**Hand-over after the visit to the wine growers' research group**

They want a four-wheeled, battery-driven vineyard robot with a six-axis arm and a sensor tower. It will map vines and test pruning tools where people now walk every row. We would build 12 a year.

- **Size:** at most 750 mm wide, 1,100 long and 1,200 high with the arm parked. It must turn round inside a row 1.4 m wide. Ground clearance is at least 110 mm.
- **Mass:** at most 90 kg, to suit the folding ramp of their van.
- **Driving:** at least 0.8 m/s, and slopes of 15 degrees on soft soil.
- **Supply:** 24 V, for three hours at an average of 220 W. Staff must be able to plug in the charger without tools.
- **Arm:** 3 kg at the tool flange. The flange must get 150 mm outside the wheels on either side, anywhere from 600 to 1,000 mm above the ground.
- **Their equipment:**
  - lidar, 103 mm across and 72 high, with a 1/4-20 thread and two pins 89 apart; it needs a clear view all round while driving
  - pan-and-tilt thermal camera, 152 mm base, 229 high, four M5 threads on a 100 mm circle
  - stereo camera, 175 x 33 x 30 mm, 1/4-20 thread
  - satellite antenna, 42 x 48 x 14 mm
  - computer, 200 x 140 x 66 mm
- **Safety:** emergency stops to EN ISO 13850, one at the rear and one at the side. Either must stop wheels and arm. The rover must then hold on the slope, and a loaded arm may sink at no more than 20 degrees a second.
- **Weather:** rain, dew, mud and air up to 40 °C.
- **Cost:** parts and material under €30,000 without their equipment, and tooling under €5,000 in all.

We are a small builder of field machines. We machine, weld, cut and form metal, and we print plastics. Regular suppliers cast, mould, forge, extrude, cut gears, coat and assemble circuit boards.

---

## What slope, soil and reach ask for

I plan with 80 kg, payload included. On 15 degrees the weight pulls with 80 × 9.81 × sin 15° = 203 N. Soft soil, at a rolling coefficient of 0.15, adds 114 N. On wheels of 165 mm radius that is 52 N m, or 26 N m a side. Three hours at 220 W take 660 Wh.

## Turning inside the row

Steered wheels lose. With a wheelbase of 544 mm, even all four steered by up to 30 degrees sweep a circle of about 2.3 m. Driving the two sides at different speeds turns the rover on the spot: its outermost points, the ends of the bumpers, lie 548 mm from the centre, so it sweeps 1.10 m.

The price is scrubbing. At a friction of 0.6, a turn on the spot takes 80 × 9.81 × 0.6 × 0.272 = 128 N m. Over a track of 566 mm that is 37 N m a side.

## Two gearmotors, four driven wheels

Four hub motors would need four drivers and four brakes. I use one gearmotor a side on the front axle, and a toothed belt to the rear one, so a side still drives when one of its wheels loses its grip. Each motor gives 33 N m steadily and 68 at peak, so turns on grippy ground must be short. Its 58 rpm gives 1.0 m/s.

Planetary gears, motor, brake and encoder are about 250 mm long. End to end across the rover two sets need 500 mm, and the tub is 416 wide inside. Right-angle heads let them lie lengthwise. Each drives its axle through a jaw coupling; shims and wide pan holes bring the two shafts into line.

There is no suspension, so two wheels may carry everything: 392 N each, or 1.2 kN with a shock factor of three. The wheel's centre lies 39 mm outside the outer bearing, and the bearings are 29.5 apart. The outer 6005 then takes 1.2 × 68.5 / 29.5 = 2.8 kN. A skidding turn adds 0.6 × 392 × 165 / 29.5 = 1.3 kN, and the sum of 4.1 stays under the static rating of about 6.5. The inner one also bears the belt: at peak 68 / 0.028 = 2.4 kN, which leverage makes 2.4 × 58.5 / 29.5 = 4.8. With the wheel's 2.9 at right angles that is 5.6; the belt's pretension has still to be added. Axles are turned C45, housings and hubs turned 6061. Rims are spun from 2 mm steel, which needs a former and no press dies.

## A folded tub

A tube frame would still need skins against mud. Folded 5052 sheet is frame and skin at once: 4 mm side walls welded to a 3 mm pan. At 12 a year, laser and press brake need no tooling of their own.

The bumpers are 22 × 3 tube in S355. Stalled drives push with 2 × 68 / 0.165 = 824 N. At the bumper's tip, 161 mm outside its strut, that is 133 N m, and about 300 MPa at the drilled section.

## Arm behind, sensors in front

An arm in front would park in the cameras' view, so it stands at the rear, on a box that holds its electrics. The box earns its height. With the arm's foot on the deck, the shoulder would lie 559 mm up, and the highest target on the right would be 715 mm away. The box's top, at 588 mm, lifts the shoulder to 765 and shortens that to 610. Links of 264, 258 and 123 mm reach 645.

Lidar and thermal camera side by side would shade each other, so they are stacked. The camera stands on the tower box, and the lidar on a roof carried by slotted 30 mm profile. On top of the lidar, the antenna's 4 mm lead would shade about 4 degrees behind. So the antenna sits on a plate behind the roof, at most 160 mm from the lidar's axis. The lowest beams leave 43 mm above the roof and slant some 15 degrees down. Over the antenna they have sunk by 160 × tan 15° = 43 mm, to the roof's level, and its top lies 20 mm lower.

## Torque, joint by joint

Beyond the shoulder I estimate 3.7 kg of arm, centred 0.38 m out.

- **Shoulder:** 3 × 9.81 × 0.645 = 19 N m for the payload and 14 for the arm make 33, against 44 rated.
- **Waist:** the same load across a 15 degree slope gives 33 × sin 15° = 9 N m, against 44.
- **Elbow:** 11 and 5 N m make 16, against 25.
- **Forearm roll:** with the wrist bent square, 4 N m, against 25.
- **Wrist pitch:** 3.6 and 0.4 N m make 4, against 5.
- **Tool roll:** 5 N m holds 3 kg up to 170 mm off its axis.

Each joint is a self-contained servo module with motor, cycloidal reducer and driver board. One large size throughout would add about 0.8 kg near the wrist, and 4 N m at the shoulder. I take 54 mm cases for four joints and 42 mm for two. At the shoulder, 0.13 N m × 502 = 65 N m before losses; at 70% that is 46.

Pitch joints are forks, with one cheek on the output disc and one on an idler bearing. Spring pins carry the torque of the large joints: 70 N m on two pins 19 mm from the axis is 1.8 kN each, and in single shear they bear 3.2. Cheeks, caps and seats are laser-cut 6061; housings and cases are milled.

The arm tubes are extruded with their screw ports. The die takes part of the tooling budget, but saves hollowing each tube from solid. A year uses under 4 m, so one press run will last for years. Two elbow offsets let the forearm fold over the upper arm. At 30 mm each they would leave 1 mm between the tubes, which can crush a finger; at 42 mm the gap is 2 × 42 − 59 = 25 mm. At the elbow itself, where the forearm passes the module's corners, only 6 mm are left, and for a hand EN ISO 13854 asks 100. So a sign on the forearm also tells people to keep their hands off while the arm has power. That doesn't close the trap: the elbow still needs a guard or a wider gap.

## Supply and stops

Lead-acid blocks drained by half would need about 55 Ah and weigh some 35 kg, which breaks the mass limit. Two 12.8 V, 30 Ah lithium iron phosphate blocks weigh 6.6 kg and hold 768 Wh. The rear lid snaps off by hand, and the charger takes the battery plug's place.

Both stops open two channels, which drop the contactors of wheels and arm and release the wheel brakes' springs. Each brake holds 1 N m × 79 = 79 N m at the wheels, against 17 on the slope.

The arm has no friction brakes, since the driver board takes the 11 mm between each large motor and its cover. Instead, a board that loses its supply brakes its motor electrically. I estimate that a loaded arm then sinks at 16 degrees a second or less, on to a rubber rest.

## Leads and rain

One bus runs from module to module, with a slack loop at each joint that it passes and clips at both ends of the waist's loop. The leads of the sensors on and under the roof run down beside the posts into the tower box, whose side door reaches their plugs. The tower box and the arm box's lid have gaskets, but the arm box's front and rear panels still need them. Covers have foam strips, the pan has four drains and the boards are coated. There are no fans to draw in dust; pads take the large drivers' heat to the module covers. The modules' only seals are those of their bearings, so their other joints are closed with sealant, renewed after each opening.

## Order of assembly and service

Weld the tub. Fit axles, then belts with their pulleys, then gearmotors. Add battery, board tray, rails, arm box and deck, then covers and wheels. The tower and each module are built on the bench, and the arm goes together from foot to flange. To change a belt, let its tensioner down, slide the gearmotor 40 mm inboard, and draw off hub and pulleys.

## Check against the brief

- **Size:** met, at 681 × 997 × 1,060 mm over tyres, bumper screws and lidar.
- **Turning:** met, 1.10 m.
- **Clearance:** met, 126 mm under the screw heads.
- **Mass:** met on an estimate of 76 kg; to be weighed.
- **Speed:** met, 1.0 m/s.
- **Slope:** met on paper, 26 N m a side against 33; grip to be tested.
- **Three hours at 24 V:** met on paper, with 86% of the charge.
- **Charging without tools:** met.
- **Payload:** met at the flange. Wrist pitch is the limit: a 3 kg tool may have its centre only about 30 mm beyond it.
- **Reach:** met; the worst place, on the right at 1,000 mm, allows 188 mm outside the wheels.
- **Equipment:** all of it mounts on its own threads or, for the antenna, with glue. The computer's two M4 threads, 150 mm apart, are my assumption; the buyer has to confirm them.
- **Lidar view:** missed slightly. The lowest beams pass 20 mm over the antenna, whose reception behind the roof has to be tested. But the inertial unit's lead loops up beside the roof to 990 mm, 157 mm from the lidar's axis, and there the beams are down to 1,031 − 157 × tan 15° = 989. The loop must be tied 20 mm lower.
- **Stops:** function met, height missed. EN ISO 13850 asks for 600 to 1,700 mm above the ground; the rear stop sits at about 335 and the side one at 540. Both must move up, on posts clear of the arm. The standard also asks for a yellow background. The rear switch has none of its own and the side one hides its yellow under the head, so each has a yellow plate 14 mm wider than its head. The rest is to be tested.
- **Sinking arm:** missed so far. A stop from full speed puts an estimated 67 N m on gears that bear 70. Broken gears would drop the arm, so the boards must brake with less current, but still with more than the 33 N m of arm and load. How much less has to be worked out, and the sinking then tested; the arm will stop later.
- **Rain and 40 °C:** to be tested, once the arm box's panels have their gaskets.
- **Cost:** not costed. Folded sheet, sawn profile and few dies serve it, but parts and tooling both need quotes before release.

Without suspension, rough ground also shakes the tower and its sensors.

The model that follows doesn't have the arm's gentler braking, the inertial unit's lower lead, the higher stops, the safer elbow or the panels' gaskets yet, and I hold back its release for all five.

design.py (build123d, millimetres) builds the pieces and their assembly, and ends with product, the parts list, where each made piece names the folder of its shop programs. Its other words: bodies: what moves as one, the first standing still; joins: how the copies of a body hold; joints: a tree, each at 0 in the pose drawn; couples: gears, screws, belts and cables; rolls: how it runs on the floor; cables: drawn only; order: each copy with the way it comes from, and how far; show: about six seconds of the product at work; along: threaded on before the wire is fixed; yearly: how many are made in a year; spec: the ratings, loads, sizes and flows of such a product; drives: what moves each axis; tools: tool points with their payload. Part 1 of 5:

FILE: design.py
"""Vineyard rover: a four-wheel skid-steer base, a six-axis arm on a box at the rear, and a sensor tower at the front.

x runs to the right, y forward, z up; the origin lies on the floor between the four wheels.
"""
import math
from collections import defaultdict
from contextlib import contextmanager
from dataclasses import dataclass, replace

from build123d import *


# ---------------------------------------------------------------- chassis
HALF_WIDTH = 212  # over the side walls
WALL_T, WALL_R, WALL_FLANGE = 4, 5, 28
BELLY_Z, WALL_TOP = 130, 356
WALL_MOUNT = (245, 337)  # y, z of the threads for accessories, each closed by a screw
NOSE_Y, KNEE_Z, CHIN_Z, CHIN_DROP = 426, 252, 182, 40  # the end covers: upright nose, chin at 45 degrees below it
SLOPE, SLOPE_LENGTH = 38, 184
COVER_T, COVER_R, COVER_WIDTH = 2, 3, 412
COVER_SCREW_X, COVER_SCREW_S = 193, (32, 96, 160)  # s runs up the slope from the knee
PAN_T, PAN_R, PAN_LIP, PAN_LIP_WIDTH, LIP_GAP = 3, 4, 30, 260, 2  # the lips lie so far under the covers
DRAIN_D, DRAINS = 10, (280, 680)
PAN_NOSE = NOSE_Y - COVER_T - 1
FLOOR_Z = BELLY_Z + PAN_T
HATCH_WIDTH, HATCH_SILL = 208, 214
HANDLE_T, HANDLE_WIDTH, HANDLE_REACH, HANDLE_LIP = 1.5, 178, 28, 14
HANDLE_SCREW_X, HANDLE_SCREW_S = 53, 17
CATCH_HOLE, CATCH_NECK, CATCH_BALL = 12, 7, 8.2  # the lid's two ball studs snap into rubber sockets
TAB_T, TAB_WIDTH, TAB_X, TAB_SCREW_Z, TAB_TOP, TAB_LAP = 1.5, 26, 53, 384, 389, 6  # the lid's top edge hooks under the tabs
REAR_SEAL, FRONT_SEAL, SILL_SEAL, SILL_GAP = (12, 5), (20, 15), (12, 3), 2  # foam strips: width, height
HATCH_SEAL, HATCH_SEAL_LAP, HATCH_SEAL_S = 20, 8, (8, 176)  # it laps under the lid's side and leads the rain down over the pan's nose
OVERLAY_T, OVERLAY_X, OVERLAY_WIDTH, OVERLAY_S, OVERLAY_CORNER = 0.5, 150, 48, (16, 175), (24, 21)
STOP_S, KEY_S, POWER_S, LAMPS_S = 134, 100, 141, 72
LAMP_PANEL, LAMP_TAIL = (40, 70), 12
STOP_PLATES = {"Panel stop": (20.2, 44, 0.5), "Box stop": (32.2, 54, 0.5)}  # yellow, round the switch's collar: bore, across, thick
LEAD_X, LEAD_S = 50, 62  # where the arm's feed leaves the battery lid
LEAD_WAYS = [(-3.6, 2.4, 3), (-1, -3.6, 5), (2.6, 2.4, 5)]  # x, y and diameter of the leads in the lid's grommet
LID_TRIM, LID_TRIM_S = (8, 2), (6, 178)  # the rubber strips along the lid's sides
SWITCH_D, BIG_SWITCH_D, GROMMET_D, STEM_D, STOP_TRAVEL = 16, 22, 18, 12, 4
BUMPER_D, BUMPER_WALL, BUMPER_Y, BUMPER_Z = 22, 3, 484, 226  # it bears 1 kN on a corner, and the drives push with 0.82
BUMPER_STRAIGHT, BUMPER_END, BUMPER_SWEEP, BUMPER_R = 205, 50, 20, 60
STRUT_D, STRUT_X, STRUT_LENGTH, STRUT_THREADS = 20, 111, 55, (15, 20)
RAIL, RAIL_X, RAIL_LENGTH, RAIL_SCREW_Y = 20, 194, 536, (60, 230)
DECK_T, FLOOR_T, DECK_WIDE_END = 6, 4, 290  # the deck laps over the front cover; the arm box has a floor of its own
DECK_Z = WALL_TOP + RAIL
DECK_TOP, FLOOR_TOP = DECK_Z + DECK_T, DECK_Z + FLOOR_T
DECK_WINDOW, DECK_WINDOW_Y, WINDOW_R = (160, 50), 140, 12  # cable way
GASKET_T, GASKET_SET = 1, 0.8  # flat gaskets, as cut and as squeezed
WIDE_WASHER = (5.3, 15, 1.2)  # ISO 7093, M5

# ---------------------------------------------------------------- wheels and their drive
TRACK, WHEELBASE, TYRE_D, TYRE_WIDTH = 566, 544, 330, 115
AXLE_Z = TYRE_D / 2
LUGS, LUG_HEIGHT, LUG_WIDTH, LUG_SWEEP = 14, 12, 13, 52
RIM_T, RIM_D, RIM_FLANGE_D, RIM_HALF, RIM_DISC_D = 2, 152, 182, 42, 112  # 6 inch bead seat
RIM_SCREWS, RIM_CIRCLE, VALVE_D, VALVE_R, VALVE_HOLE = 4, 92, 8, 66, 13
BEAD_D = 148.5  # of the tyre, before it is stretched over the rim
WHEEL_SCREWS, WHEEL_CIRCLE, HUB_PILOT = 8, 54, 32
HUB_D, HUB_FLANGE, HUB_BOSS_D, HUB_X = 70, 10, 40, 260
HOUSING_D, HOUSING_PILOT, HOUSING_X, HOUSING_CIRCLE = 75, 52, (208.5, 258), 65
AXLE_BEARING = (25, 47, 12)  # 6005, on k6 seats; the outboard bore is N7, the inboard one H7
OUTER_BEARING_X, SEAL_D, SEAL_WIDTH = 238, 30, 7
SLIDING_SEAT, BEARING_FLOAT, SPACER_BORE = 0.02, 0.2, 25.1  # the inboard bearing slides in its bore and stands off its shoulder
SEAL_LEAD_IN = (27, 255.5, 259)  # DIN 3760: its small end, where it begins and ends
AXLE_END_D, AXLE_X, AXLE_STEP_X, TAPER = 20, (149, 283), 204, 0.1  # the hub is drawn up on a 1:10 taper
AXLE_WASHER = (8.4, 23, 4)  # DIN 6340
CLIP_GROOVE, CLIP_T = (23.9, 1.3), 1.2  # DIN 471
KEY, KEY_LENGTH, KEY_SEAT, HUB_KEYWAY = 6, 20, 3.5, 2.8  # DIN 6885 A
KEY_X = {"coupling": 160, "pulley": 187, "hub": 271}
BELT_PITCH, BELT_WIDTH, BELT_BACK, BELT_LAND, BELT_TOOTH = 8, 30, 1.55, 0.69, 3.1  # HTD 8M
PULLEY_TEETH, BELT_X = 22, 185.5
PULLEY_R = PULLEY_TEETH * BELT_PITCH / (2 * math.pi)
BELT_LENGTH, ROLLER_Y, PULLEY_FLANGE = 1280, 180, (2, 1.5)  # the tensioner, a third pulley, lifts the upper span
ROLLER_TRAVEL, SLOT_COVER, SPINDLE_D = (6, 24), (22, 66, 2), 15  # up, it stretches the belt by 4; down, it leaves 11 slack
UPPER_SPANS = BELT_LENGTH - WHEELBASE - PULLEY_TEETH * BELT_PITCH
ROLLER_RISE = math.sqrt((UPPER_SPANS ** 2 - WHEELBASE ** 2) / 4 * (1 - (2 * ROLLER_Y / UPPER_SPANS) ** 2))
ROLLER_Z = AXLE_Z + ROLLER_RISE
MOTOR_FACE_X, MOTOR_D, MOTOR_LENGTH, MOTOR_SCREW_PITCH, MOTOR_PILOT = 106, 60, 282, (56, 30), 32
COUPLING_X, COUPLING_D, COUPLING_HUB, JAW_GAP, JAWS = 140, 55, 18, 18, 4  # jaw coupling, size 24; the axle ends at its hub's face
BRACKET_T, BRACKET_LENGTH, BRACKET_FOOT, BRACKET_HEIGHT = 3, 150, 26, 60
BRACKET_SCREW_X, BRACKET_SCREW_Y = 18, (-64, -36, 36, 64)
BRACKET_GAP = 32  # between the bracket's two feet, where the coupling turns
SHIM_T, SHIM_WIDTH, BRACKET_SCREW_HOLE = 1.5, 16, 8.5  # shims of 0.3 to 2.7 and wide holes in the pan line the gearmotor up with its axle
BATTERY, BATTERY_Y, TERMINAL = (181, 77, 167), -256, (78, 26)  # two 12 V blocks, each small enough to pass the hatch
CRADLE_T, CRADLE_LIP, CRADLE_TAB, CRADLE_EAR, CRADLE_SCREWS = 2, 26, 80, (244, 26), (220, 120)
STRAP, STRAP_SLOT, STRAP_SLOT_Z, BUCKLE, BUCKLE_Z = (25, 1.2), (28, 4), 15, (32, 11, 42), 130  # webbing round both blocks
SHELF_T, SHELF_WIDTH, SHELF_DEPTH, SHELF_TOP, SHELF_BACK = 2, 250, 44, 198, 238  # for the main fuse and the socket, under the hatch
SHELF_Y = PAN_T - PAN_NOSE + SHELF_DEPTH - 20
BOOT_D, BOOT_HEIGHT = 16, 11
BATTERY_SOCKET, BATTERY_SOCKET_X, BATTERY_TONGUE, BATTERY_PLUG = (48, 35, 16), 8, (15, 27, 10), 33  # the 75 A plug, which also takes the charger
BATTERY_SOCKET_SCREWS = [(24, -9.5), (24, 9.5)]
TRAY, TRAY_T, TRAY_Z, TRAY_SCREW = (330, 296), 2, 203, (12, 134)
REAR_LEG, FRONT_LEG, FRONT_LEG_X = 220, 42, 136  # the front legs stand outside the gearmotors, which can slide inboard
BOARD, BOARD_HOLES, BOARD_T, BOARD_POST = (100, 70), (90, 60), 1.6, 8
BOARD_PLACES = {"left": (-110, 85), "right": (110, 85), "control": (0, 85), "power": (0, -10)}
DRIVER_PLUGS = {"supply": (-27, -20), "motor": (0, -20), "signal": (0, 28)}
CONTROL_PLUGS = {"left": (-43, 12), "right": (43, 12), "left encoder": (-43, -10), "right encoder": (43, -10), "serial": (0, 29),
                 "left brake": (-30, 29), "right brake": (30, 29), "supply": (-31, -28), "coil": (-17, -28), "stops": (0, -28), "panel": (24, -28), "arm coil": (15, 29)}
POWER_PLUGS = {"supply": (0, -26), "control": (-28, 27), "5 V": (-10, 27), "12 V": (10, 27), "24 V": (28, 27), "button": (41, -17)}
POLE_PITCH, STUD_D, STUD_HEIGHT = 7.2, 8, 8  # XT60 plugs; terminal studs
TRAY_WAYS = [(-74, -46), (74, -46)]  # for the motors' leads

# ---------------------------------------------------------------- arm box
BOX_WIDTH, BOX_Y, BOX_TOP = 420, (-272, -18), 588
BOX_WALL_T, BOX_WALL_R, BOX_FLANGE, PANEL_T, LID_T = 3, 4, 26, 2, 8
BOX_MID, BOX_DEPTH, LID_Z = sum(BOX_Y) / 2, BOX_Y[1] - BOX_Y[0], BOX_TOP - LID_T
BOX_RIM, BOX_CORNER = LID_Z - GASKET_SET, 8  # under the lid's gasket; square bars are welded into the walls' corners
PANEL_BOTTOM, PANEL_SCREW_X, PANEL_SCREW_Z, SILL_SCREW_X = 358, 197, (427, 563), 97
PANEL_FOOT = 22  # the front panel's flange, which laps over the deck
ANGLE, ANGLE_T, ANGLE_LENGTH, ANGLE_SCREW_X, ANGLE_HOLE = 20, 3, 260, 117, 11
LID_SCREW_Y = 60  # from the middle of the box
FEED_HOLE, FEED_WINDOW, LID_HOLE, WAY_D = (-140, 407), (42, 16), (-170, -205), 20
FEED_WAYS, LID_WAYS = [(-8, 0, 3), (0, 0, 5), (8, 0, 5)], [(0, 0, 10)]  # x, y and diameter of the cables that a grommet grips
BOX_CONTROLS = {"Box stop": (-120, 540), "Amber lamp": (-160, 536), "Start button": (-205, 503), "Meter": (-143, 501)}  # y, z on the left wall
BOX_SOCKETS = ((-238, 545), (-238, 472))
BOX_MOUNTS = [(-44, 397), (-44, 563), (-254, 397), (-254, 512)]  # threads for accessories, each closed by a screw

# ---------------------------------------------------------------- tower
TOWER_WIDTH, TOWER_Y, TOWER_BOX_DEPTH, TOWER_BOX_TOP = 276, 100, 295, 680
SHELL_T, SHELL_R, LEDGE, TOWER_LID_T = 2, 3, (22, 160), 6
SHELL_SCREW_X, SHELL_TOP_SCREW, SHELL_SIDE_SCREW = 125, 62, (122, 15)  # the side screws: from the middle, and above the deck
TOWER_FOOT, TOWER_FOOT_LENGTH, SHELL_FOOT_SCREW_Y = 25, 270, (-100, -35, 35, 100)  # angles inside the box
TOWER_MID = TOWER_Y + TOWER_BOX_DEPTH / 2
RIM_PLATE_T, RIM_EDGE = 3, 7  # a flat rim is welded into the box's top; its width, wall included
DOOR, DOOR_PLACE, DOOR_LAP, DOOR_SCREW_PITCH = 236, (-14, 146), 18, 218  # on the right side, for the plugs: from the middle, and above the box's foot
PROFILE, ROOF_DEPTH, ROOF_T, ROOF_TOP, ROOF_SCREW_X = 30, 150, 4, 988, 60
POST_X, FRAME_Z = (TOWER_WIDTH - PROFILE) / 2, ROOF_TOP - ROOF_T - PROFILE / 2
POST_LENGTH = FRAME_Z - PROFILE / 2 - TOWER_BOX_TOP
POST_Y = (TOWER_Y + PROFILE / 2, TOWER_Y + 1.5 * PROFILE)
BAR_Y = (POST_Y[0], TOWER_Y + ROOF_DEPTH - PROFILE / 2)
CUBE_WALL, SLOT_LIP, BAR_THREAD = 3, 2.2, 18
LIDAR_D, LIDAR_HEIGHT, LIDAR_WINDOW, LIDAR_PINS, LIDAR_Y = 103, 72, (22, 60), 89, 178
ANTENNA, ANTENNA_PLACE, ANTENNA_PLATE, ANTENNA_SCREW_X = (42, 48, 14), (60, 60), (60, 97, 3), 20  # behind the roof, under the lidar's lowest beams
THERMAL_Y, THERMAL_BASE_D, THERMAL_BASE, THERMAL_AXIS, THERMAL_R, THERMAL_GAP = 226, 146, 34, 163, 66, 64
THERMAL_CIRCLE = 100
STEREO, STEREO_Y, CAMERA_PLATE, CAMERA_SCREW_X = (175, 33, 30), 200, (110, 66, 3), 42
AERIAL_X, AERIAL_LENGTH, TOWER_HOLE_X = (-75, 0, 75), 150, 94
IMU_PLACE = (80, 175)
POST_WAYS = {-1: [(-3.5, -2, 6), (3.5, 2, 5)], 1: [(-2.5, -3, 4), (2.5, 3, 3.5)]}  # the sensors' cables in the lid's grommets

# Bought units on the inner floors: size, place, screw pitch
UNITS = {
    "Computer": ((200, 140, 66), (0, 312), 150),
    "Network switch": ((96, 56, 26), (56, 204), 60),
    "Lidar interface": ((76, 56, 26), (-62, 204), 50),
    "Arm controller": ((136, 100, 50), (100, -130), 80),
    "Arm contactor": ((56, 44, 62), (-100, -90), 40),
    "Arm fuse": ((64, 24, 28), (-100, -170), 48),
    "Bus hub": ((76, 40, 26), (-14, -165), 50),
    "Main contactor": ((56, 44, 62), (-110, -80), 40),
    "Junction block": ((64, 24, 28), (0, -110), 48),
    "Main fuse": ((64, 24, 28), (70, SHELF_Y), 48),
}
DECK_UNITS, BOX_UNITS, TRAY_UNITS, SHELF_UNITS = list(UNITS)[:3], list(UNITS)[3:7], list(UNITS)[7:9], list(UNITS)[9:]
WITH_STUDS = ("Arm contactor", "Arm fuse", "Main contactor", "Junction block", "Main fuse")

# ---------------------------------------------------------------- arm
ARM_X, ARM_Y = -72, -205
FOOT_D, FOOT_T, FOOT_SCREW_PITCH, FOOT_RISE = 160, 6, 96, 12
FOOT_BRACKET, FOOT_BRACKET_T, FOOT_BRACKET_SCREWS = 92, 6, (-18, 0, 18)
SHOULDER_RISE, UPPER_ARM, FOREARM, ELBOW_OFFSET, HAND = 33, 264, 258, 42, 123  # the offset leaves 25 between the folded tubes, for a finger
SHOULDER_DROOP, WRIST_BEND = 4, 19  # the parked pose
PLATE_T, SEAT_T = 3, 6
SHOULDER_SEAT, TILT_SENSOR_Y = (-64, 60), -57
SEAT_NOSE, REST = (38.5, 44), (3, 36)  # reach and width of the seat's two noses; the rubber on them, on which the arm rests at either end of its swing
CLIP, CLIP_REACH, CLIP_HEIGHT, CLIP_Y = (8, 2.5), 15, 19, 27  # P-clips: width, band with lining, cable to screw; their screws on foot bracket and seat
TUBE, TUBE_R, TUBE_WALL, SPIGOT, SPIGOT_PLAY = (96, 59), 14, 1.8, 3, 0.5  # the play takes the extrusion's tolerance
BRIDGE_T, BRIDGE_WINDOW, BRIDGE_SCREWS = 10, (50, 38, 8), (-21, -7, 7, 21)
BRIDGE_WAYS, BRIDGE_LIP = [(0, 8, 5)], 1.2  # the grommets that close the bridges' windows and anchor the bus
BRIDGE_CHANNEL = (34, 4)  # the elbow bridge passes the module's corner with 10 of room for the bus
BRIDGE_PINS, LARGE_PIN, SMALL_PIN = (-14, 14), (4, 10), (3, 10)  # ISO 8752 spring pins carry the joints' torque
PORT_PITCH, PORT_BOSS, PORT_THREAD, PORT_SINK = (64, 46), 7.5, 12, 5  # the tubes' screw ports
TUBE_WAY, TUBE_WAYS = 30, [(0, 0, 5)]  # cable hole in the forearm, from the tube's far end
ARM_SIGN = (100, 60, 0.5)  # "Keep hands off while the arm has power"
SHOULDER_BRIDGE_X, SHOULDER_NECK, ELBOW_BLOCK_X, ELBOW_BRIDGE_X = 44, 12, 214, 41
WRIST_OFFSET = 27
WRIST_SEAT_WIDTH, WRIST_EAR_SCREWS, WRIST_BRIDGE_SCREWS = 50, (-12, 0, 12), (-9, 0, 9)
TOOL_PLATE = (120, 76)

# Servo modules. Depths are measured from the face of the output disc
DISC_T, GAP, CORNER_R, RING_SCREWS = 5.5, 6, 4, 8
CAP_DEPTH = GAP + PLATE_T
BEARING_WIDTH, HUB_DEPTH, CARRIER_DEPTH, REDUCER_DEPTH = 8, 13, 19.5, 27
HOUSING_DEPTH, INPUT_DEPTH, SPIGOT_DEPTH, POCKET_DEPTH, MOTOR_DEPTH = 31.5, 32, 33, 42, 45
LOBED_T, LOBED_DEPTHS, RING_WALL, RING_PEG_D = 3.5, (23.2, 26.8), 2.6, 2
NIP = 0.15  # the output bearing's rings, made 0 / -0.075 wide, stand so much proud of housing and hub, and the screws clamp them
HOUSING_FACE = CAP_DEPTH + NIP
CARRIER_PEG_D, CARRIER_SINK = 3.5, 5
BOSS_D, BOSS_DEPTH, BOSS_RECESS = 13.6, 7.5, (14, 7.2)  # the large carrier's boss holds the eccentric shaft's front bearing, inside the disc's hub
IDLER_BEARING, IDLER_PLAY, IDLER_FLOAT, IDLER_PILOT = (12, 21, 5), 0.02, 0.3, (5.37, 1.8)  # 6801; it slides on its pin, so that no fork preloads it
GEAR_MODULE, PINION_TEETH, GEAR_SHIFT, GEAR_BACKLASH, GEAR_WIDTH, GEAR_DEPTH, GEAR_HUB = 0.3, 13, 0.3, 0.03, 3, 36.5, 1.5
MAGNET, SENSOR_BOARD, SENSOR_HOLES, SENSOR_T = (1.5, 5, 1.5), ((-14, 4.5), 18), ((-9.5, -5.5), (-9.5, 5.5)), 1
SENSOR_WAY, SENSOR_WAY_D, MOTOR_SHAFT_D, BOARD_LIFT = -11.5, 5.2, 5, 4
SOCKET_FROM_REAR, INLET_Y, SOCKET_FLANGE, SOCKET_LAP, SOCKET_PLAY = 22, -4, 1.5, 2, 0.15  # a socket slides into a notch that the cover closes
BUS_FACE = (5.6, 13.6, 5.5)  # the mating face of an XT30 (2+2), 15 A steady and 30 A peak: across, along, deep
BUS_PLUG, TRUNK_PLUG = (14, 20, 8), (20, 22, 13)  # moulded heads, for cables of 5 and of 10
BUS_NOTCH, TRUNK_NOTCH = (10, 8), (14, 17)  # width, and how far it runs past the socket's middle
TRUNK_EAR, TRUNK_SCREW_Y = (38, 5), 14  # two screws hold a trunk plug: over its ears, their height
GAP_PAD, GAP_PAD_Y = (36, 6, 4.5), 8  # takes the half bridges' heat to the cover
PHASE_PITCH = 3.5  # MR30 motor plug
SERVO_PLUGS = {  # on the servo boards
    "54": {"motor": (-3, -9.2), "encoder": (13, -9), "sensor": (10, -15.5), "supply": (-17.5, -7.6), "data": (-8.5, -18)},
    "42": {"motor": (0, -6.4), "encoder": (9.6, -8.5), "sensor": (-9.6, -8.5), "supply": (-13, -0.2)}}
SIDE_HOLE_X, SIDE_HOLE_DEPTHS, SIDE_THREAD, HOUSING_HOLE = 22, range(52, 113, 12), 4.75, (18, 22)
CASE_PINS, SEAT_PINS = [(23, 16), (-23, -16)], [(17, 39), (-21.5, 106)]  # large housing to case: x, y; shoulder case to seat: x, depth


@dataclass(frozen=True)
class Module:
    """One size of servo module: z is its axis, the output disc's face is z = 0, and the case lies below."""
    size: str
    side: float
    length: float
    wall: float
    corner: float  # the four case screws, from the axis in x and y
    hub: float  # crossed roller bearing: bore, outside, rollers' circle
    bore: float
    track: float
    disc_d: float
    circle: float  # the ring of screws on the disc
    neck: float  # the disc, where it passes the cap
    cap_bore: float
    carrier_screws: tuple  # size, count, circle
    peg_circle: float
    drive_pins: tuple  # diameter, count, circle
    ring_pin: float
    eccentric: float
    cam: float
    journal: tuple  # the eccentric shaft's front end: diameter, depth
    bearing: tuple  # its rear bearing
    room: float  # round the gears
    lobes: int
    teeth: int
    motor_d: float
    motor_pilot: float
    motor_screw: float
    motor_screw_y: float
    post_x: float  # the servo board's stand-offs
    tail: float  # room behind the motor

    @property
    def centres(self):
        return GEAR_MODULE * (PINION_TEETH + self.teeth) / 2

    @property
    def large(self):
        return self.size == "54"

    @property
    def shoulder(self):
        """The radius to which disc and carrier bear on the inner ring."""
        return min(self.neck / 2, self.track / 2 - 0.45)

    @property
    def span(self):
        """Between the two side plates of a pitch joint."""
        return self.length + GAP

    @property
    def corners(self):
        return grid(2 * self.corner, 2 * self.corner)


# At 44 N m the large reducer's worst drive pin bends to 300 MPa and its rear bearing takes 410 N; the output bearing bears a tilt of 102 N m.
LONG = Module("54", 54, 126, 2, 22.5, hub=34, bore=50, track=41.7, disc_d=46, circle=38, neck=42.4, cap_bore=44, carrier_screws=(4, 6, 23), peg_circle=28,
              drive_pins=(5, 8, 33), ring_pin=0.9, eccentric=0.18, cam=20, journal=(11, 9), bearing=(12, 21, 5), room=43, lobes=87, teeth=75,
              motor_d=30, motor_pilot=10, motor_screw=3, motor_screw_y=10, post_x=19, tail=14)  # waist and shoulder, 502:1
SHORT = replace(LONG, length=108)  # elbow and forearm roll, 502:1
SMALL = Module("42", 42, 84, 2.5, 17, hub=20, bore=36, track=27.3, disc_d=35, circle=28, neck=24, cap_bore=30, carrier_screws=(3, 3, 12), peg_circle=12,
               drive_pins=(3, 6, 19), ring_pin=0.7, eccentric=0.14, cam=10, journal=(5, 15.5), bearing=(6, 12, 4), room=38, lobes=79, teeth=50,
               motor_d=22, motor_pilot=7, motor_screw=2, motor_screw_y=8, post_x=13, tail=12)  # wrist, 304:1

# ---------------------------------------------------------------- ISO metric screws
# Every screw without a lock nut goes in with medium threadlocker. Sheet thinner than the screw's diameter takes a steel clinch nut.
PITCH = {2: 0.4, 2.5: 0.45, 3: 0.5, 4: 0.7, 5: 0.8, 6: 1, 8: 1.25}
TAP_DRILL = {2: 1.6, 2.5: 2.05, 3: 2.5, 4: 3.3, 5: 4.2, 6: 5, 8: 6.8}
CLEAR = {2: 2.4, 2.5: 2.9, 3: 3.4, 4: 4.5, 5: 5.5, 6: 6.6, 8: 9}
COUNTERBORE = {3: 6.2, 4: 7.5}
CAP_HEAD = {2: (3.8, 2, 1.5), 3: (5.5, 3, 2.5), 4: (7, 4, 3), 5: (8.5, 5, 4), 6: (10, 6, 5), 6.35: (9.5, 6.35, 4.76), 8: (13, 8, 6)}  # across, high, key
BUTTON_HEAD = {2.5: (4.7, 1.3, 1.5), 3: (5.7, 1.65, 2), 4: (7.6, 2.2, 2.5), 5: (9.5, 2.75, 3), 6: (10.5, 3.3, 4), 8: (14, 4.4, 5)}
SUNK_HEAD = {3: (6.72, 1.86, 2), 4: (8.96, 2.48, 2.5)}
HEX_HEAD = {8: (13, 5.3)}  # across flats, high
NUT = {3: (5.5, 2.4, 0), 5: (8, 4.7, 1.5)}  # across flats, high, locking collar
CLINCH, CLINCH_SHANK = {3: (4.2, 6.3, 1.5), 4: (5.4, 7.9, 2), 5: (6.4, 8.7, 2)}, 0.9  # clinch nuts: hole, across, high
HOLE_OVER = 0.02  # a hole for a spring pin or a peg is so much over its size
POST_D, LEAD_IN, SEAT_GRIP = 4.2, 0.4, 0.01  # shank of a clinch stand-off; chamfer on seats and spigots; interference of a bearing's tight ring

X, Y, Z = Vector(1, 0, 0), Vector(0, 1, 0), Vector(0, 0, 1)
ABOVE, BELOW = (Align.CENTER, Align.CENTER, Align.MIN), (Align.CENTER, Align.CENTER, Align.MAX)
SIDES = (-1, 1)
TURNED = (Rot(0, 0, 0), Rot(0, 0, 180))
DIAGONAL = Rot(0, 0, 45)


# ================================================================ features
def grid(dx, dy):
    return [(i * dx / 2, j * dy / 2) for i in SIDES for j in SIDES]


def ring(count, d, start=0):
    turns = [math.radians(start + 360 * k / count) for k in range(count)]
    return [(d / 2 * math.cos(t), d / 2 * math.sin(t)) for t in turns]


def level(points, z, frame=Location()):
    return [(frame * Pos(x, y, z)).position for x, y in points]


def facing(point, out):
    return Plane(origin=point, z_dir=out).location


def holes(points, out, d, depth):
    """Plain holes into the face that looks along out."""
    with Locations(*[facing(p, out) for p in points]):
        Cylinder(d / 2, depth, align=BELOW, mode=Mode.SUBTRACT)


def tapped(points, out, size, depth):
    """Blind threads, with the tap drill two pitches deeper and its point."""
    holes(points, out, size, depth)
    blind(points, out, TAP_DRILL[size], depth + 2 * PITCH[size])


def countersunk(points, out, size, depth):
    r = SUNK_HEAD[size][0] / 2
    holes(points, out, CLEAR[size], depth)
    with Locations(*[facing(p, -out) for p in points]):
        Cone(r, 0, r, align=ABOVE, mode=Mode.SUBTRACT)


def nut_seats(rows, t):
    """Holes for clinch nuts. A row gives their size, their seats on the sheet's far face, and the way that face looks."""
    for size, points, out in rows:
        holes(points, out, CLINCH[size][0], t)


def blind(points, out, d, depth):
    """Drilled holes, with the drill's point."""
    holes(points, out, d, depth)
    with Locations(*[facing(Vector(p) - out * depth, -out) for p in points]):
        Cone(d / 2, 0, 0.3 * d, align=ABOVE, mode=Mode.SUBTRACT)


def lead_in(z, d, out=Z):
    """Chamfers the mouth of a bore on the z axis."""
    with Locations(facing((0, 0, z), -out)):
        Cone(d / 2 + LEAD_IN, d / 2, LEAD_IN, align=ABOVE, mode=Mode.SUBTRACT)


def outline(points, radius=0):
    with BuildSketch() as sketch:
        Polygon(*points, align=None)
        if radius:
            fillet(sketch.vertices(), radius)
    return sketch.sketch


def spun(points):
    """Revolves an outline of (radius, z) about z."""
    revolve(Plane.XZ * outline(points), Axis.Z)


def hexagon(flats, height, z=0, mode=Mode.ADD):
    extrude(Plane.XY.offset(z) * outline(ring(6, flats / math.cos(math.pi / 6))), height, mode=mode)


def strip(points, t, r):
    """The section of a bent sheet: one face runs through the points, and the metal lies to their left."""
    outer = [Vector(*p) for p in points]
    lefts = [Z.cross(b - a).normalized() for a, b in zip(outer, outer[1:])]
    mitres = [lefts[0], *[(a + b) / (1 + a.dot(b)) for a, b in zip(lefts, lefts[1:])], lefts[-1]]
    inner = [p + m * t for p, m in zip(outer, mitres)]
    with BuildSketch() as section:
        Polygon(*[(p.X, p.Y) for p in outer + inner[::-1]], align=None)
        for k in range(1, len(outer) - 1):
            turns_left = lefts[k - 1].cross(lefts[k]).Z > 0
            fillet(section.vertices().sort_by_distance(outer[k])[0], r + t if turns_left else r)
            fillet(section.vertices().sort_by_distance(inner[k])[0], r if turns_left else r + t)
    return section.sketch


def bent(plane, points, t, r, width):
    extrude(plane * strip(points, t, r), width / 2, both=True)


def flange(a, b, t, r, height, web=Plane.XY):
    """Bends a flange up from a web, along the edge a to b of its anticlockwise outline."""
    a, b = Vector(*a), Vector(*b)
    out = (b - a).cross(Z).normalized()
    across = Plane(web.location * Plane((a + b) / 2, x_dir=out, z_dir=out.cross(Z)).location)
    bent(across, [(-r - t - 1, 0), (0, 0), (0, height)], t, r, (b - a).length)


def slope(s, h=0):
    """y and z of the place that lies s up the front slope from the knee, and h above the cover."""
    c, n = math.cos(math.radians(SLOPE)), math.sin(math.radians(SLOPE))
    return NOSE_Y - s * c + h * n, KNEE_Z + s * n + h * c


def slope_at_y(y, h):
    return (slope(0, h)[0] - y) / math.cos(math.radians(SLOPE))


def slope_at_z(z, h):
    return (z - slope(0, h)[1]) / math.sin(math.radians(SLOPE))


SLOPE_OUT = Vector(0, math.sin(math.radians(SLOPE)), math.cos(math.radians(SLOPE)))
COVER_SCREWS = [(side * COVER_SCREW_X, *slope(s)) for side in SIDES for s in COVER_SCREW_S]
STRUTS = [(side * STRUT_X, BUMPER_Z) for side in SIDES]


def on_slope(x, s, h=0):
    """A frame on the slope as the operator faces it: x to his right, y up the slope."""
    return Plane((-x, *slope(s, h)), x_dir=-X, z_dir=SLOPE_OUT).location


def handle_screws(h):
    return [(side * HANDLE_SCREW_X, *slope(HANDLE_SCREW_S, h)) for side in SIDES]


def unit_screws(names):
    return [(UNITS[n][1][0] + side * UNITS[n][2] / 2, UNITS[n][1][1]) for n in names for side in SIDES]


# ================================================================ standard parts
def make_screw(kind, size, length):
    r, tip = size / 2, 0.12 * size
    shank = [(0, -length), (r - tip, -length), (r, tip - length)]
    with BuildPart() as screw:
        if kind == "Hex":
            spun([*shank, (r, 0), (0, 0)])
            hexagon(*HEX_HEAD[size])
        else:
            d, h, key = {"Cap": CAP_HEAD, "Black": CAP_HEAD, "Button": BUTTON_HEAD, "Sunk": SUNK_HEAD}[kind][size]
            head = {"Button": [(r, 0), (d / 2, 0), (d / 2, 0.15 * h), (0.44 * d, 0.5 * h), (0.33 * d, 0.83 * h), (0.21 * d, h), (0, h)],
                    "Sunk": [(r, -h), (d / 2, 0), (0, 0)]}.get(kind, [(r, 0), (d / 2, 0), (d / 2, 0.9 * h), (d / 2 - 0.1 * h, h), (0, h)])
            spun(shank + head)
            hexagon(key, -0.55 * h, head[-1][1], Mode.SUBTRACT)
    return screw.part


def make_nut(size):
    flats, height, collar = NUT[size]
    with BuildPart() as nut:
        hexagon(flats, height)
        if collar:
            spun([(0, height), (0.47 * flats, height), (0.4 * flats, height + collar), (0, height + collar)])
        holes([(0, 0, 0)], -Z, size, height + collar)
    return nut.part


def make_clinch_nut(size):
    shank, d, height = CLINCH[size]
    with BuildPart() as nut:
        spun([(size / 2, -CLINCH_SHANK), (shank / 2, -CLINCH_SHANK), (shank / 2, 0), (d / 2, 0), (d / 2, height), (size / 2, height)])
    return nut.part


def make_spring_pin(d, length):
    """As it sits in its hole."""
    with BuildPart() as pin:
        Cylinder(d / 2 + HOLE_OVER, length, align=ABOVE)
        chamfer(pin.edges().filter_by(GeomType.CIRCLE), d / 10)
        Cylinder(0.3 * d, length, align=ABOVE, mode=Mode.SUBTRACT)
        with Locations((d / 2, 0, 0)):
            Box(d, 0.12 * d, length, align=ABOVE, mode=Mode.SUBTRACT)
    return pin.part


def make_pad(length, width, height):
    """Self-adhesive foam or rubber, as it is before it is squeezed; z = 0 is its sticky side."""
    with BuildPart() as pad:
        Box(length, width, height, align=ABOVE)
    return pad.part


def make_sleeve(bore, d, length):
    """Washers, rollers, clinch stand-offs, the rings of ball bearings."""
    with BuildPart() as sleeve:  # a stand-off's clinching head and a bearing's balls are left out
        Cylinder(d / 2, length, align=ABOVE)
        Cylinder(bore / 2, length, align=ABOVE, mode=Mode.SUBTRACT)
    return sleeve.part


def make_inner_ring(bearing):
    bore, d, width = bearing
    return make_sleeve(bore, bore + 0.32 * (d - bore), width)


def make_outer_ring(bearing):
    bore, d, width = bearing
    inside, land, shield = (bore + 0.32 * (d - bore)) / 2 + 0.03, d / 2 - 0.16 * (d - bore), 0.3
    with BuildPart() as outer:
        spun([(inside, shield), (land, shield), (land, 0), (d / 2, 0), (d / 2, width), (land, width), (land, width - shield), (inside, width - shield)])
    return outer.part


def make_grommet(d, t, ways=(), lip=2):
    """For a hole d in a wall t thick, whose outer face is z = 0. It is open, or has a bore that grips each cable."""
    r = d / 2
    with BuildPart() as grommet:
        spun([(0, -t - 1.5), (r + lip - 0.5, -t - 1.5), (r + lip, -t), (r, -t), (r, 0), (r + 3, 0), (r + 2, 2), (0, 2)])
        for x, y, bore in ways or [(0, 0, d - 4)]:  # a gripping bore is moulded a fifth under its cable and drawn stretched
            holes([(x, y, 2)], Z, bore, t + 4)
    return grommet.part


def make_window_grommet(window, r, t, height, ways=(), lip=1.5):
    """The same for a cut-out with corners of radius r."""
    w, h = window
    with BuildPart() as grommet:
        for grow, start, length in ((4, 0, height), (0, -t, t), (lip, -t - 1.5, 1.5)):
            with BuildSketch(Plane.XY.offset(start)):
                RectangleRounded(w + 2 * grow, h + 2 * grow, r + grow)
                if not ways:
                    RectangleRounded(w - 4, h - 4, r - 2, mode=Mode.SUBTRACT)
            extrude(amount=length)
        for x, y, bore in ways:
            holes([(x, y, height)], Z, bore, height + t + 2)
    return grommet.part


def make_cable_clip(d):
    """Lies on z = 0 with its screw at the origin; the cable runs along y."""
    (width, t), r = CLIP, d / 2
    with BuildPart() as clip:  # band and rubber lining are drawn as one
        with BuildSketch(Plane.XZ):
            with Locations((-4.5, 0)):
                Rectangle(CLIP_REACH + 4.5, 2, align=(Align.MIN, Align.MIN))
            with Locations((CLIP_REACH, r + t)):
                Circle(r + t)
                Circle(r, mode=Mode.SUBTRACT)
        extrude(amount=width / 2, both=True)
        holes([(0, 0, 2)], Z, CLEAR[4], 2)
    return clip.part


def make_switch(d, collar, height, face="plain"):
    """A panel device: its collar seats on z = 0, the threaded neck and the contact block lie below."""
    with BuildPart() as switch:
        with BuildSketch():
            if isinstance(collar, tuple):
                RectangleRounded(*collar, 2)
            else:
                Circle(collar / 2)
        extrude(amount=height)
        chamfer(switch.edges().group_by(Axis.Z)[-1], 0.8)
        Cylinder(d / 2, 12, align=BELOW)
        Box(0.68 * d, 0.68 * d, 30, align=BELOW)
        with BuildSketch(Plane.XY.offset(height)):
            if face == "keyhole":
                Circle(0.36 * d)
                Circle(0.24 * d, mode=Mode.SUBTRACT)
                Rectangle(2, 0.6 * d)
            elif face == "window":
                Rectangle(collar[0] - 8, collar[1] - 8)
            elif face == "stem":
                Circle(STEM_D / 2 + 0.05)
            else:
                Circle(0.42 * d)
                Circle(0.34 * d, mode=Mode.SUBTRACT)
        extrude(amount=-2 * STOP_TRAVEL - 2 if face == "stem" else -1, mode=Mode.SUBTRACT)
    return switch.part


def make_mushroom(d):
    with BuildPart() as head:
        spun([(0, -6), (STEM_D / 2, -6), (STEM_D / 2, 6), (d / 2, 7), (d / 2, 15), (0.42 * d, 18.5), (0.22 * d, 20.5), (0, 21)])
        holes(level(ring(12, d + 3), 21), Z, 4.5, 21)  # finger grip
    return head.part


def make_panel_nut(d):
    with BuildPart() as nut:
        with BuildSketch():
            RegularPolygon(d / 2 + 2, 6, major_radius=False)
            Circle(d / 2, mode=Mode.SUBTRACT)
        extrude(amount=-3)
    return nut.part


def unit_ports(name):
    """The bottoms of a unit's sockets, or the tips of its two studs."""
    w, d, h = UNITS[name][0]
    if name in WITH_STUDS:
        return [Vector(side * w / 4, 0, h + STUD_HEIGHT) for side in SIDES]
    count = (w - 10) // 20
    return [Vector(20 * k - 10 * (count - 1), 8 - d / 2, max(h - 20, 13)) for k in range(count)]


def make_unit(name):
    """A bought electrical unit, screwed down through two M4 threads in its underside."""
    (w, d, h), _, pitch = UNITS[name]
    with BuildPart() as unit:
        Box(w, d, h, align=ABOVE)
        fillet(unit.edges().filter_by(Axis.Z), 3)
        if name in ("Computer", "Arm controller"):  # cooling fins
            with Locations((0, 0, h)), GridLocations(12, 0, int(w // 12) - 1, 1):
                Box(7, d, 10, align=BELOW, mode=Mode.SUBTRACT)
        with Locations(*unit_ports(name)):
            if name in WITH_STUDS:
                Cylinder(STUD_D / 2, STUD_HEIGHT, align=BELOW)
            else:
                Box(14, 8, 11, align=(Align.CENTER, Align.MAX, Align.CENTER), mode=Mode.SUBTRACT)
        holes(level([(side * pitch / 2, 0) for side in SIDES], 0), -Z, 4, 9)
    return unit.part


def slotted_profile(side):
    """A T-slot section: 20 with slot 6, or 30 with slot 8."""
    slot, lip, room, core, web, thread = {20: (3, 1.8, 5.5, 4, 1.1, 5), 30: (4.1, SLOT_LIP, 8.25, 6, 1.6, 8)}[side]
    h = side / 2
    half = [(h - 1, h), (slot, h), (slot, h - lip), (room, h - lip), (room, room + web), (core - web, core)]
    face = half + [(-x, y) for x, y in half[::-1]]
    with BuildSketch() as section:
        Polygon(*face, *[(-y, x) for x, y in face], *[(-x, -y) for x, y in face], *[(y, -x) for x, y in face], align=None)
        Circle(TAP_DRILL[thread] / 2, mode=Mode.SUBTRACT)
    return section.sketch


# ================================================================ chassis
WALL_MOUNTS = [(side * WALL_MOUNT[0], WALL_MOUNT[1]) for side in SIDES]
WALL_NUTS = [(5, [(side * y, WALL_TOP - WALL_T, HALF_WIDTH - RAIL_X) for side in SIDES for y in RAIL_SCREW_Y], -Y), (5, level(WALL_MOUNTS, WALL_T), Z)]


def make_side_wall():
    """Lies in x (along the robot) and y (height); z points inward. Both sides take the same piece."""
    inset, chin = WALL_R + WALL_T, NOSE_Y - (CHIN_Z - BELLY_Z)
    under = -COVER_T - inset
    half = [(chin, BELLY_Z), (NOSE_Y, CHIN_Z), slope(slope_at_y(NOSE_Y, under), under), slope(slope_at_z(WALL_TOP - inset, under), under)]
    crest = slope_at_z(WALL_TOP, -COVER_T)
    low, high, top = slope(4, -COVER_T), slope(crest - 4, -COVER_T), slope(crest, -COVER_T)[0] - 4
    with BuildPart() as wall:
        extrude(outline(half + [(-y, z) for y, z in half[::-1]]), WALL_T)
        for a, b in ((low, high), ((top, WALL_TOP), (-top, WALL_TOP)), ((-high[0], high[1]), (-low[0], low[1]))):
            flange(a, b, WALL_T, WALL_R, WALL_FLANGE)
        for side in SIDES:
            axle = Pos(side * WHEELBASE / 2, AXLE_Z)
            holes(level([(0, 0)], 0, axle), -Z, HOUSING_PILOT + 0.3, WALL_T)
            holes(level(ring(4, HOUSING_CIRCLE, 45), 0, axle), -Z, CLEAR[5], WALL_T)
            on_flange = [slope(s, -COVER_T) for s in COVER_SCREW_S]
            holes([(side * y, z, HALF_WIDTH - COVER_SCREW_X) for y, z in on_flange], Vector(side * SLOPE_OUT.Y, SLOPE_OUT.Z, 0), 4, WALL_T)
        nut_seats(WALL_NUTS, WALL_T)
        with BuildSketch():
            with Locations((-ROLLER_Y, ROLLER_Z + (ROLLER_TRAVEL[0] - ROLLER_TRAVEL[1]) / 2)):
                SlotCenterToCenter(sum(ROLLER_TRAVEL), CLEAR[8], rotation=90)  # belt tensioner
        extrude(amount=WALL_T, mode=Mode.SUBTRACT)
    return wall.part


def make_slot_cover():
    """The tensioner's washer: it keeps mud out of the slot at every setting."""
    w, h, t = SLOT_COVER
    with BuildPart() as cover:
        with BuildSketch():
            RectangleRounded(h, w, 4)
        extrude(amount=t)
        holes([(0, 0, t)], Z, CLEAR[8], t)
    return cover.part


PAN_SCREWS = {
    "bracket": [(side * (MOTOR_FACE_X + BRACKET_SCREW_X), WHEELBASE / 2 + y) for side in SIDES for y in BRACKET_SCREW_Y],
    "cradle": [(x, BATTERY_Y + y) for x, y in grid(*CRADLE_SCREWS)],
    "tray": [(side * x, end * TRAY_SCREW[1]) for end, x in ((-1, REAR_LEG / 2 - TRAY_SCREW[0]), (1, FRONT_LEG_X)) for side in SIDES],
}
LIP_H = -COVER_T - LIP_GAP


def make_belly_pan():
    chin = CHIN_Z + COVER_T
    half = [(PAN_NOSE - (chin - BELLY_Z), BELLY_Z), (PAN_NOSE, chin), slope(slope_at_y(PAN_NOSE, LIP_H), LIP_H), slope(PAN_LIP, LIP_H)]
    with BuildPart() as pan:
        bent(Plane.YZ, [(-y, z) for y, z in half[::-1]] + half, PAN_T, PAN_R, 2 * (HALF_WIDTH - WALL_T))
        with Locations(*[(side * (PAN_LIP_WIDTH + HALF_WIDTH) / 2, 0, KNEE_Z - 14) for side in SIDES]):
            Box(HALF_WIDTH, 2 * NOSE_Y, PAN_LIP + 20, align=ABOVE, mode=Mode.SUBTRACT)  # the lips clear the walls' flanges
        for side in SIDES:
            holes([(x, side * PAN_NOSE, z) for x, z in STRUTS], Y * side, CLEAR[6], PAN_T)
        holes([(x, -y, z) for x, y, z in handle_screws(LIP_H)], Vector(0, -SLOPE_OUT.Y, SLOPE_OUT.Z), CATCH_HOLE, PAN_T)
        holes(level(grid(*DRAINS), BELLY_Z), -Z, DRAIN_D, PAN_T)
        holes(level(PAN_SCREWS["bracket"], BELLY_Z), -Z, BRACKET_SCREW_HOLE, PAN_T)
        holes(level(PAN_SCREWS["cradle"], BELLY_Z), -Z, CLEAR[5], PAN_T)
        holes(level(PAN_SCREWS["tray"], BELLY_Z), -Z, CLEAR[4], PAN_T)
    return pan.part


def end_cover():
    bent(Plane.YZ, [(NOSE_Y - CHIN_DROP, CHIN_Z - CHIN_DROP), (NOSE_Y, CHIN_Z), (NOSE_Y, KNEE_Z), slope(SLOPE_LENGTH)], COVER_T, COVER_R, COVER_WIDTH)
    holes(COVER_SCREWS, SLOPE_OUT, CLEAR[4], COVER_T)


def make_front_cover():
    with BuildPart() as cover:
        end_cover()
        holes([(x, NOSE_Y, z) for x, z in STRUTS], Y, STRUT_D + 2, COVER_T)
    return cover.part


PANEL_HOLES = {-1: [(STOP_S, SWITCH_D + 0.2), (KEY_S, SWITCH_D + 0.2)], 1: [(POWER_S, SWITCH_D + 0.2), (LAMPS_S, LAMP_TAIL)]}


def make_rear_cover():
    with BuildPart() as cover:
        end_cover()
        with Locations((0, NOSE_Y, HATCH_SILL)):
            Box(HATCH_WIDTH, 2 * SLOPE_LENGTH, SLOPE_LENGTH, align=ABOVE, mode=Mode.SUBTRACT)  # the battery hatch
        with BuildSketch(Plane.XZ.offset(-NOSE_Y)):
            with Locations((0, BUMPER_Z)):
                SlotCenterToCenter(2 * STRUT_X, 2 * (BUMPER_Z - HATCH_SILL))
        extrude(amount=COVER_T, mode=Mode.SUBTRACT)
        for side in SIDES:
            for s, d in PANEL_HOLES[side]:
                holes([on_slope(side * OVERLAY_X, s).position], SLOPE_OUT, d, COVER_T)
    return cover.part


def make_overlay(side):
    w, (low, high), (cx, cs) = OVERLAY_WIDTH / 2, OVERLAY_S, OVERLAY_CORNER
    corners = [(-w, low), (w - cx, low), (w, low + cs), (w, high - cs), (w - cx, high), (-w, high)]
    with BuildPart() as overlay:
        extrude(outline([(side * x, s) for x, s in corners][::side], 3), OVERLAY_T)
        for s, d in PANEL_HOLES[side]:
            holes([(0, s, OVERLAY_T)], Z, d, OVERLAY_T)
    return overlay.part


def make_lamp_panel():
    w, h = LAMP_PANEL
    with BuildPart() as panel:
        Box(w, h, 1.2, align=ABOVE)
        with BuildSketch(Plane.XY.offset(1.2)):
            with Locations((0, h / 2 - 14)):
                Rectangle(w - 6, 22)  # charge gauge
            with Locations((0, -12)), GridLocations(0, 10.5, 1, 4):
                Rectangle(w - 6, 8)  # status lamps
        extrude(amount=-0.4, mode=Mode.SUBTRACT)
        Box(9, 5, 10, align=BELOW)  # its plug
    return panel.part


def make_battery_lid():
    with BuildPart() as lid:
        bent(Plane.YZ, [(NOSE_Y, KNEE_Z - 13), (NOSE_Y, KNEE_Z), slope(SLOPE_LENGTH)], COVER_T, COVER_R, HATCH_WIDTH - 2)
        holes(handle_screws(0), SLOPE_OUT, CLEAR[4], COVER_T)
        holes([on_slope(-LEAD_X, LEAD_S).position], SLOPE_OUT, GROMMET_D, COVER_T)
    return lid.part

def make_lid_handle():
    """Stays on the lid; fingers hook under its lip."""
    nose, lip = NOSE_Y + HANDLE_T, HATCH_SILL + 1 + HANDLE_T
    with BuildPart() as handle:
        bent(Plane.YZ, [(nose + HANDLE_LIP, lip), (nose, lip), slope(slope_at_y(nose, HANDLE_T), HANDLE_T), slope(HANDLE_REACH, HANDLE_T)], HANDLE_T, COVER_R, HANDLE_WIDTH)
        holes(handle_screws(HANDLE_T), SLOPE_OUT, CLEAR[4], HANDLE_T)
    return handle.part


def make_ball_stud():
    """Hangs under the lid, z = 0, as the nut of a handle screw."""
    neck, ball, grip = CATCH_NECK / 2, CATCH_BALL / 2, LIP_GAP + PAN_T + 1.5
    with BuildPart() as stud:
        spun([(0, 0), (0, -grip - 5), (neck - 1.5, -grip - 5), (ball, -grip - 2), (ball, -grip - 1), (neck, -grip), (neck, 0)])
        holes([(0, 0, 0)], Z, 4, 8)
    return stud.part


def make_lid_tab():
    face = TAB_T - BOX_Y[0]
    with BuildPart() as tab:
        bent(Plane.YZ, [slope(SLOPE_LENGTH - TAB_LAP, TAB_T), slope(slope_at_y(face, TAB_T), TAB_T), (face, TAB_TOP)], TAB_T, TAB_T, TAB_WIDTH)
        holes([(0, face, TAB_SCREW_Z)], Y, CLEAR[3], TAB_T)
    return tab.part


def make_hatch_seal():
    """z = 0 is the cover's underside and x = 0 the hatch's edge; the lid presses the bead flat."""
    a, b = -HATCH_SEAL_LAP, HATCH_SEAL - HATCH_SEAL_LAP
    with BuildPart() as seal:
        section = outline([(a, -LIP_GAP), (b, -LIP_GAP), (b, 0), (a + 3, 0), (a + 2, 0.6), (a + 1, 0.6), (a, 0)])
        extrude(Plane.XZ * section, (HATCH_SEAL_S[1] - HATCH_SEAL_S[0]) / 2, both=True)
    return seal.part


def bumper_end(side):
    """The frame at an end of the bumper, z pointing out of the tube."""
    sweep = math.radians(BUMPER_SWEEP)
    way = Vector(side * math.cos(sweep), -math.sin(sweep), 0)
    return facing(Vector(side * (BUMPER_STRAIGHT + BUMPER_R * math.sin(sweep)), -BUMPER_R * (1 - math.cos(sweep)), 0) + way * BUMPER_END, way)


def make_bumper():
    left, right = Plane(bumper_end(-1)), Plane(bumper_end(1))
    with BuildPart() as bumper:
        with BuildLine() as path:
            for side, end in ((-1, left), (1, right)):
                knee = end.origin - end.z_dir * BUMPER_END
                TangentArc((side * BUMPER_STRAIGHT, 0), knee, tangent=X * side)
                Line(knee, end.origin)
            Line((-BUMPER_STRAIGHT, 0), (BUMPER_STRAIGHT, 0))
        with BuildSketch(left):
            Circle(BUMPER_D / 2)
            Circle(BUMPER_D / 2 - BUMPER_WALL, mode=Mode.SUBTRACT)
        sweep(path=path.wire())
        holes([(x, BUMPER_D / 2, 0) for x, _ in STRUTS], Y, CLEAR[6], BUMPER_D)
    return bumper.part


def make_tube_plug():
    r, core, rib = BUMPER_D / 2, BUMPER_D / 2 - BUMPER_WALL - 1, BUMPER_D / 2 - BUMPER_WALL + 0.3
    ribs = [point for z in (-12, -8, -4) for point in ((core, z), (rib, z + 1.5), (rib, z + 2.5), (core, z + 2.5))]
    with BuildPart() as plug:
        spun([(0, -12), *ribs, (core, 0), (r, 0), (r - 1, 2.5), (0, 3)])
    return plug.part


def make_bumper_strut():
    reach = BUMPER_Y - PAN_NOSE
    with BuildPart() as strut:
        Cylinder(STRUT_D / 2, STRUT_LENGTH, align=ABOVE)
        tapped([(0, 0, 0)], -Z, 6, STRUT_THREADS[0])
        tapped([(0, 0, STRUT_LENGTH)], Z, 6, STRUT_THREADS[1])
        with Locations((0, 0, reach)):
            Cylinder(BUMPER_D / 2, 2 * STRUT_D, rotation=(0, 90, 0), mode=Mode.SUBTRACT)  # the tube's saddle
    return strut.part


def make_deck_rail():
    with BuildPart() as rail:
        extrude(slotted_profile(RAIL), RAIL_LENGTH / 2, both=True)
        holes([(0, RAIL / 2, side * y) for side in SIDES for y in RAIL_SCREW_Y], Y, CLEAR[5], RAIL)
    return rail.part


DECK_SCREWS = [(side * RAIL_X, y) for side in SIDES for y in RAIL_SCREW_Y]
SHELL_FOOT_SCREWS = [(side * SHELL_SCREW_X, TOWER_MID + y) for side in SIDES for y in SHELL_FOOT_SCREW_Y]
SHELL_TOP_SCREWS = [(x, TOWER_MID + y) for x, y in grid(2 * SHELL_SCREW_X, 2 * SHELL_TOP_SCREW)]


def make_deck():
    wide, narrow = RAIL_X + RAIL / 2, TOWER_WIDTH / 2
    half = [(wide, BOX_Y[1] - PANEL_T), (wide, DECK_WIDE_END), (narrow, DECK_WIDE_END), (narrow, TOWER_Y + TOWER_BOX_DEPTH)]
    with BuildPart() as deck:
        extrude(outline(half + [(-x, y) for x, y in half[::-1]], 4), DECK_T)
        with BuildSketch():
            with Locations((0, DECK_WINDOW_Y)):
                RectangleRounded(*DECK_WINDOW, WINDOW_R)
        extrude(amount=DECK_T, mode=Mode.SUBTRACT)
        holes(level(DECK_SCREWS, DECK_T), Z, CLEAR[5], DECK_T)
        holes(level(SHELL_FOOT_SCREWS, DECK_T), Z, 5, DECK_T)
        holes(level(unit_screws(DECK_UNITS), DECK_T), Z, CLEAR[4], DECK_T)
    return deck.part


def make_battery():
    with BuildPart() as battery:
        Box(*BATTERY, align=ABOVE)
        fillet(battery.edges().filter_by(Axis.Z), 3)
        with Locations(*[(side * TERMINAL[0], TERMINAL[1], BATTERY[2]) for side in SIDES]):
            Cylinder(STUD_D / 2, STUD_HEIGHT, align=ABOVE)  # plus on the left
    return battery.part


def make_terminal_boot():
    """Stands over a stud; the lead leaves along x."""
    with BuildPart() as boot:
        Cylinder(BOOT_D / 2, BOOT_HEIGHT, align=ABOVE)
        fillet(boot.edges().group_by(Axis.Z)[-1], 3)
        holes([(0, 0, 0)], -Z, STUD_D - 0.3, STUD_HEIGHT)
        holes([(BOOT_D / 2, 0, STUD_HEIGHT / 2)], X, 6.2, BOOT_D / 2)
    return boot.part


CRADLE_NUTS = [(5, level(grid(*CRADLE_SCREWS), CRADLE_T), Z)]


def make_battery_cradle():
    """Lips and tabs keep the blocks from sliding, and the strap is looped through the lips; its underside is z = 0."""
    w, d, out = BATTERY[0] / 2, BATTERY[1], 2 * CRADLE_T
    with BuildPart() as cradle:
        with BuildSketch():
            Rectangle(2 * w, 2 * d)
            with Locations(*[(0, side * CRADLE_SCREWS[1] / 2) for side in SIDES]):
                RectangleRounded(*CRADLE_EAR, 3)
        extrude(amount=CRADLE_T)
        for side in SIDES:
            flange((side * (w - out), side * (d + out)), (-side * (w - out), side * (d + out)), CRADLE_T, CRADLE_T, CRADLE_LIP)
            flange((side * (w + out), -side * CRADLE_TAB / 2), (side * (w + out), side * CRADLE_TAB / 2), CRADLE_T, CRADLE_T, CRADLE_LIP)
        with BuildSketch(Plane.XZ):
            with Locations((0, STRAP_SLOT_Z)):
                RectangleRounded(*STRAP_SLOT, 1)
        extrude(amount=d + out, both=True, mode=Mode.SUBTRACT)
        nut_seats(CRADLE_NUTS, CRADLE_T)
    return cradle.part


def make_battery_strap():
    """Webbing over both blocks, with an eye round the bar of each lip and a cam buckle toward the hatch; z = 0 is the cradle's underside."""
    (width, t), d, top = STRAP, BATTERY[1], CRADLE_T + BATTERY[2]
    bar, low = (d + CRADLE_T, d + 2 * CRADLE_T), STRAP_SLOT_Z + STRAP_SLOT[1] / 2
    half = [(d, top), (d, low - t), (bar[1] + t, low - t), (bar[1] + t, CRADLE_LIP + t), (d + t, CRADLE_LIP + 14), (d + t, top + t)]
    eye = [(d + t, low), (bar[1], low), (bar[1], CRADLE_LIP), (d + t, CRADLE_LIP + 9)]
    with BuildPart() as strap:  # webbing and buckle are drawn as one
        with BuildSketch(Plane.YZ):
            Polygon(*half, *[(-y, z) for y, z in half[::-1]], align=None)
            for side in SIDES:
                Polygon(*[(side * y, z) for y, z in eye][::side], align=None, mode=Mode.SUBTRACT)
        extrude(amount=width / 2, both=True)
        with Locations((0, -d - BUCKLE[1] / 2, BUCKLE_Z)):
            Box(*BUCKLE)
    return strap.part


BATTERY_OUTLET = Pos(BATTERY_SOCKET_X, SHELF_Y, SHELF_TOP) * TURNED[1]
SHELF_NUTS = [(3, level(BATTERY_SOCKET_SCREWS, -SHELF_T, BATTERY_OUTLET), -Z)]


def make_fuse_shelf():
    """The rear struts' screws hold it to the pan's nose."""
    back, under = PAN_T - PAN_NOSE, SHELF_TOP - SHELF_T
    with BuildPart() as shelf:
        bent(Plane.YZ, [(back, SHELF_BACK), (back, under), (back + SHELF_DEPTH, under)], SHELF_T, COVER_R, SHELF_WIDTH)
        holes([(x, back, z) for x, z in STRUTS], -Y, CLEAR[6], SHELF_T)
        holes(level(unit_screws(SHELF_UNITS), SHELF_TOP), Z, CLEAR[4], SHELF_T)
        nut_seats(SHELF_NUTS, SHELF_T)
    return shelf.part


def make_battery_socket():
    """The leads enter at x = 0."""
    length, _, h = BATTERY_SOCKET
    with BuildPart() as socket:
        Box(*BATTERY_SOCKET, align=(Align.MIN, Align.CENTER, Align.MIN))
        fillet(socket.edges().filter_by(Axis.X), 2)
        with Locations((length, 0, h / 2)):
            Box(*BATTERY_TONGUE, align=(Align.MAX, Align.CENTER, Align.CENTER), mode=Mode.SUBTRACT)
        holes(level(BATTERY_SOCKET_SCREWS, h), Z, CLEAR[3], h)
    return socket.part


def make_battery_plug():
    """x = 0 is the socket's face."""
    with BuildPart() as plug:
        Box(BATTERY_PLUG, *BATTERY_SOCKET[1:], align=(Align.MIN, Align.CENTER, Align.CENTER))
        fillet(plug.edges().filter_by(Axis.X), 2)
        Box(BATTERY_TONGUE[0] - 0.2, *BATTERY_TONGUE[1:], align=(Align.MAX, Align.CENTER, Align.CENTER))
    return plug.part


BOARD_POSTS = [(x + dx, y + dy) for x, y in BOARD_PLACES.values() for dx, dy in grid(*BOARD_HOLES)]
TRAY_NUTS = [(4, level(PAN_SCREWS["tray"], FLOOR_Z + TRAY_T - TRAY_Z), Z)]
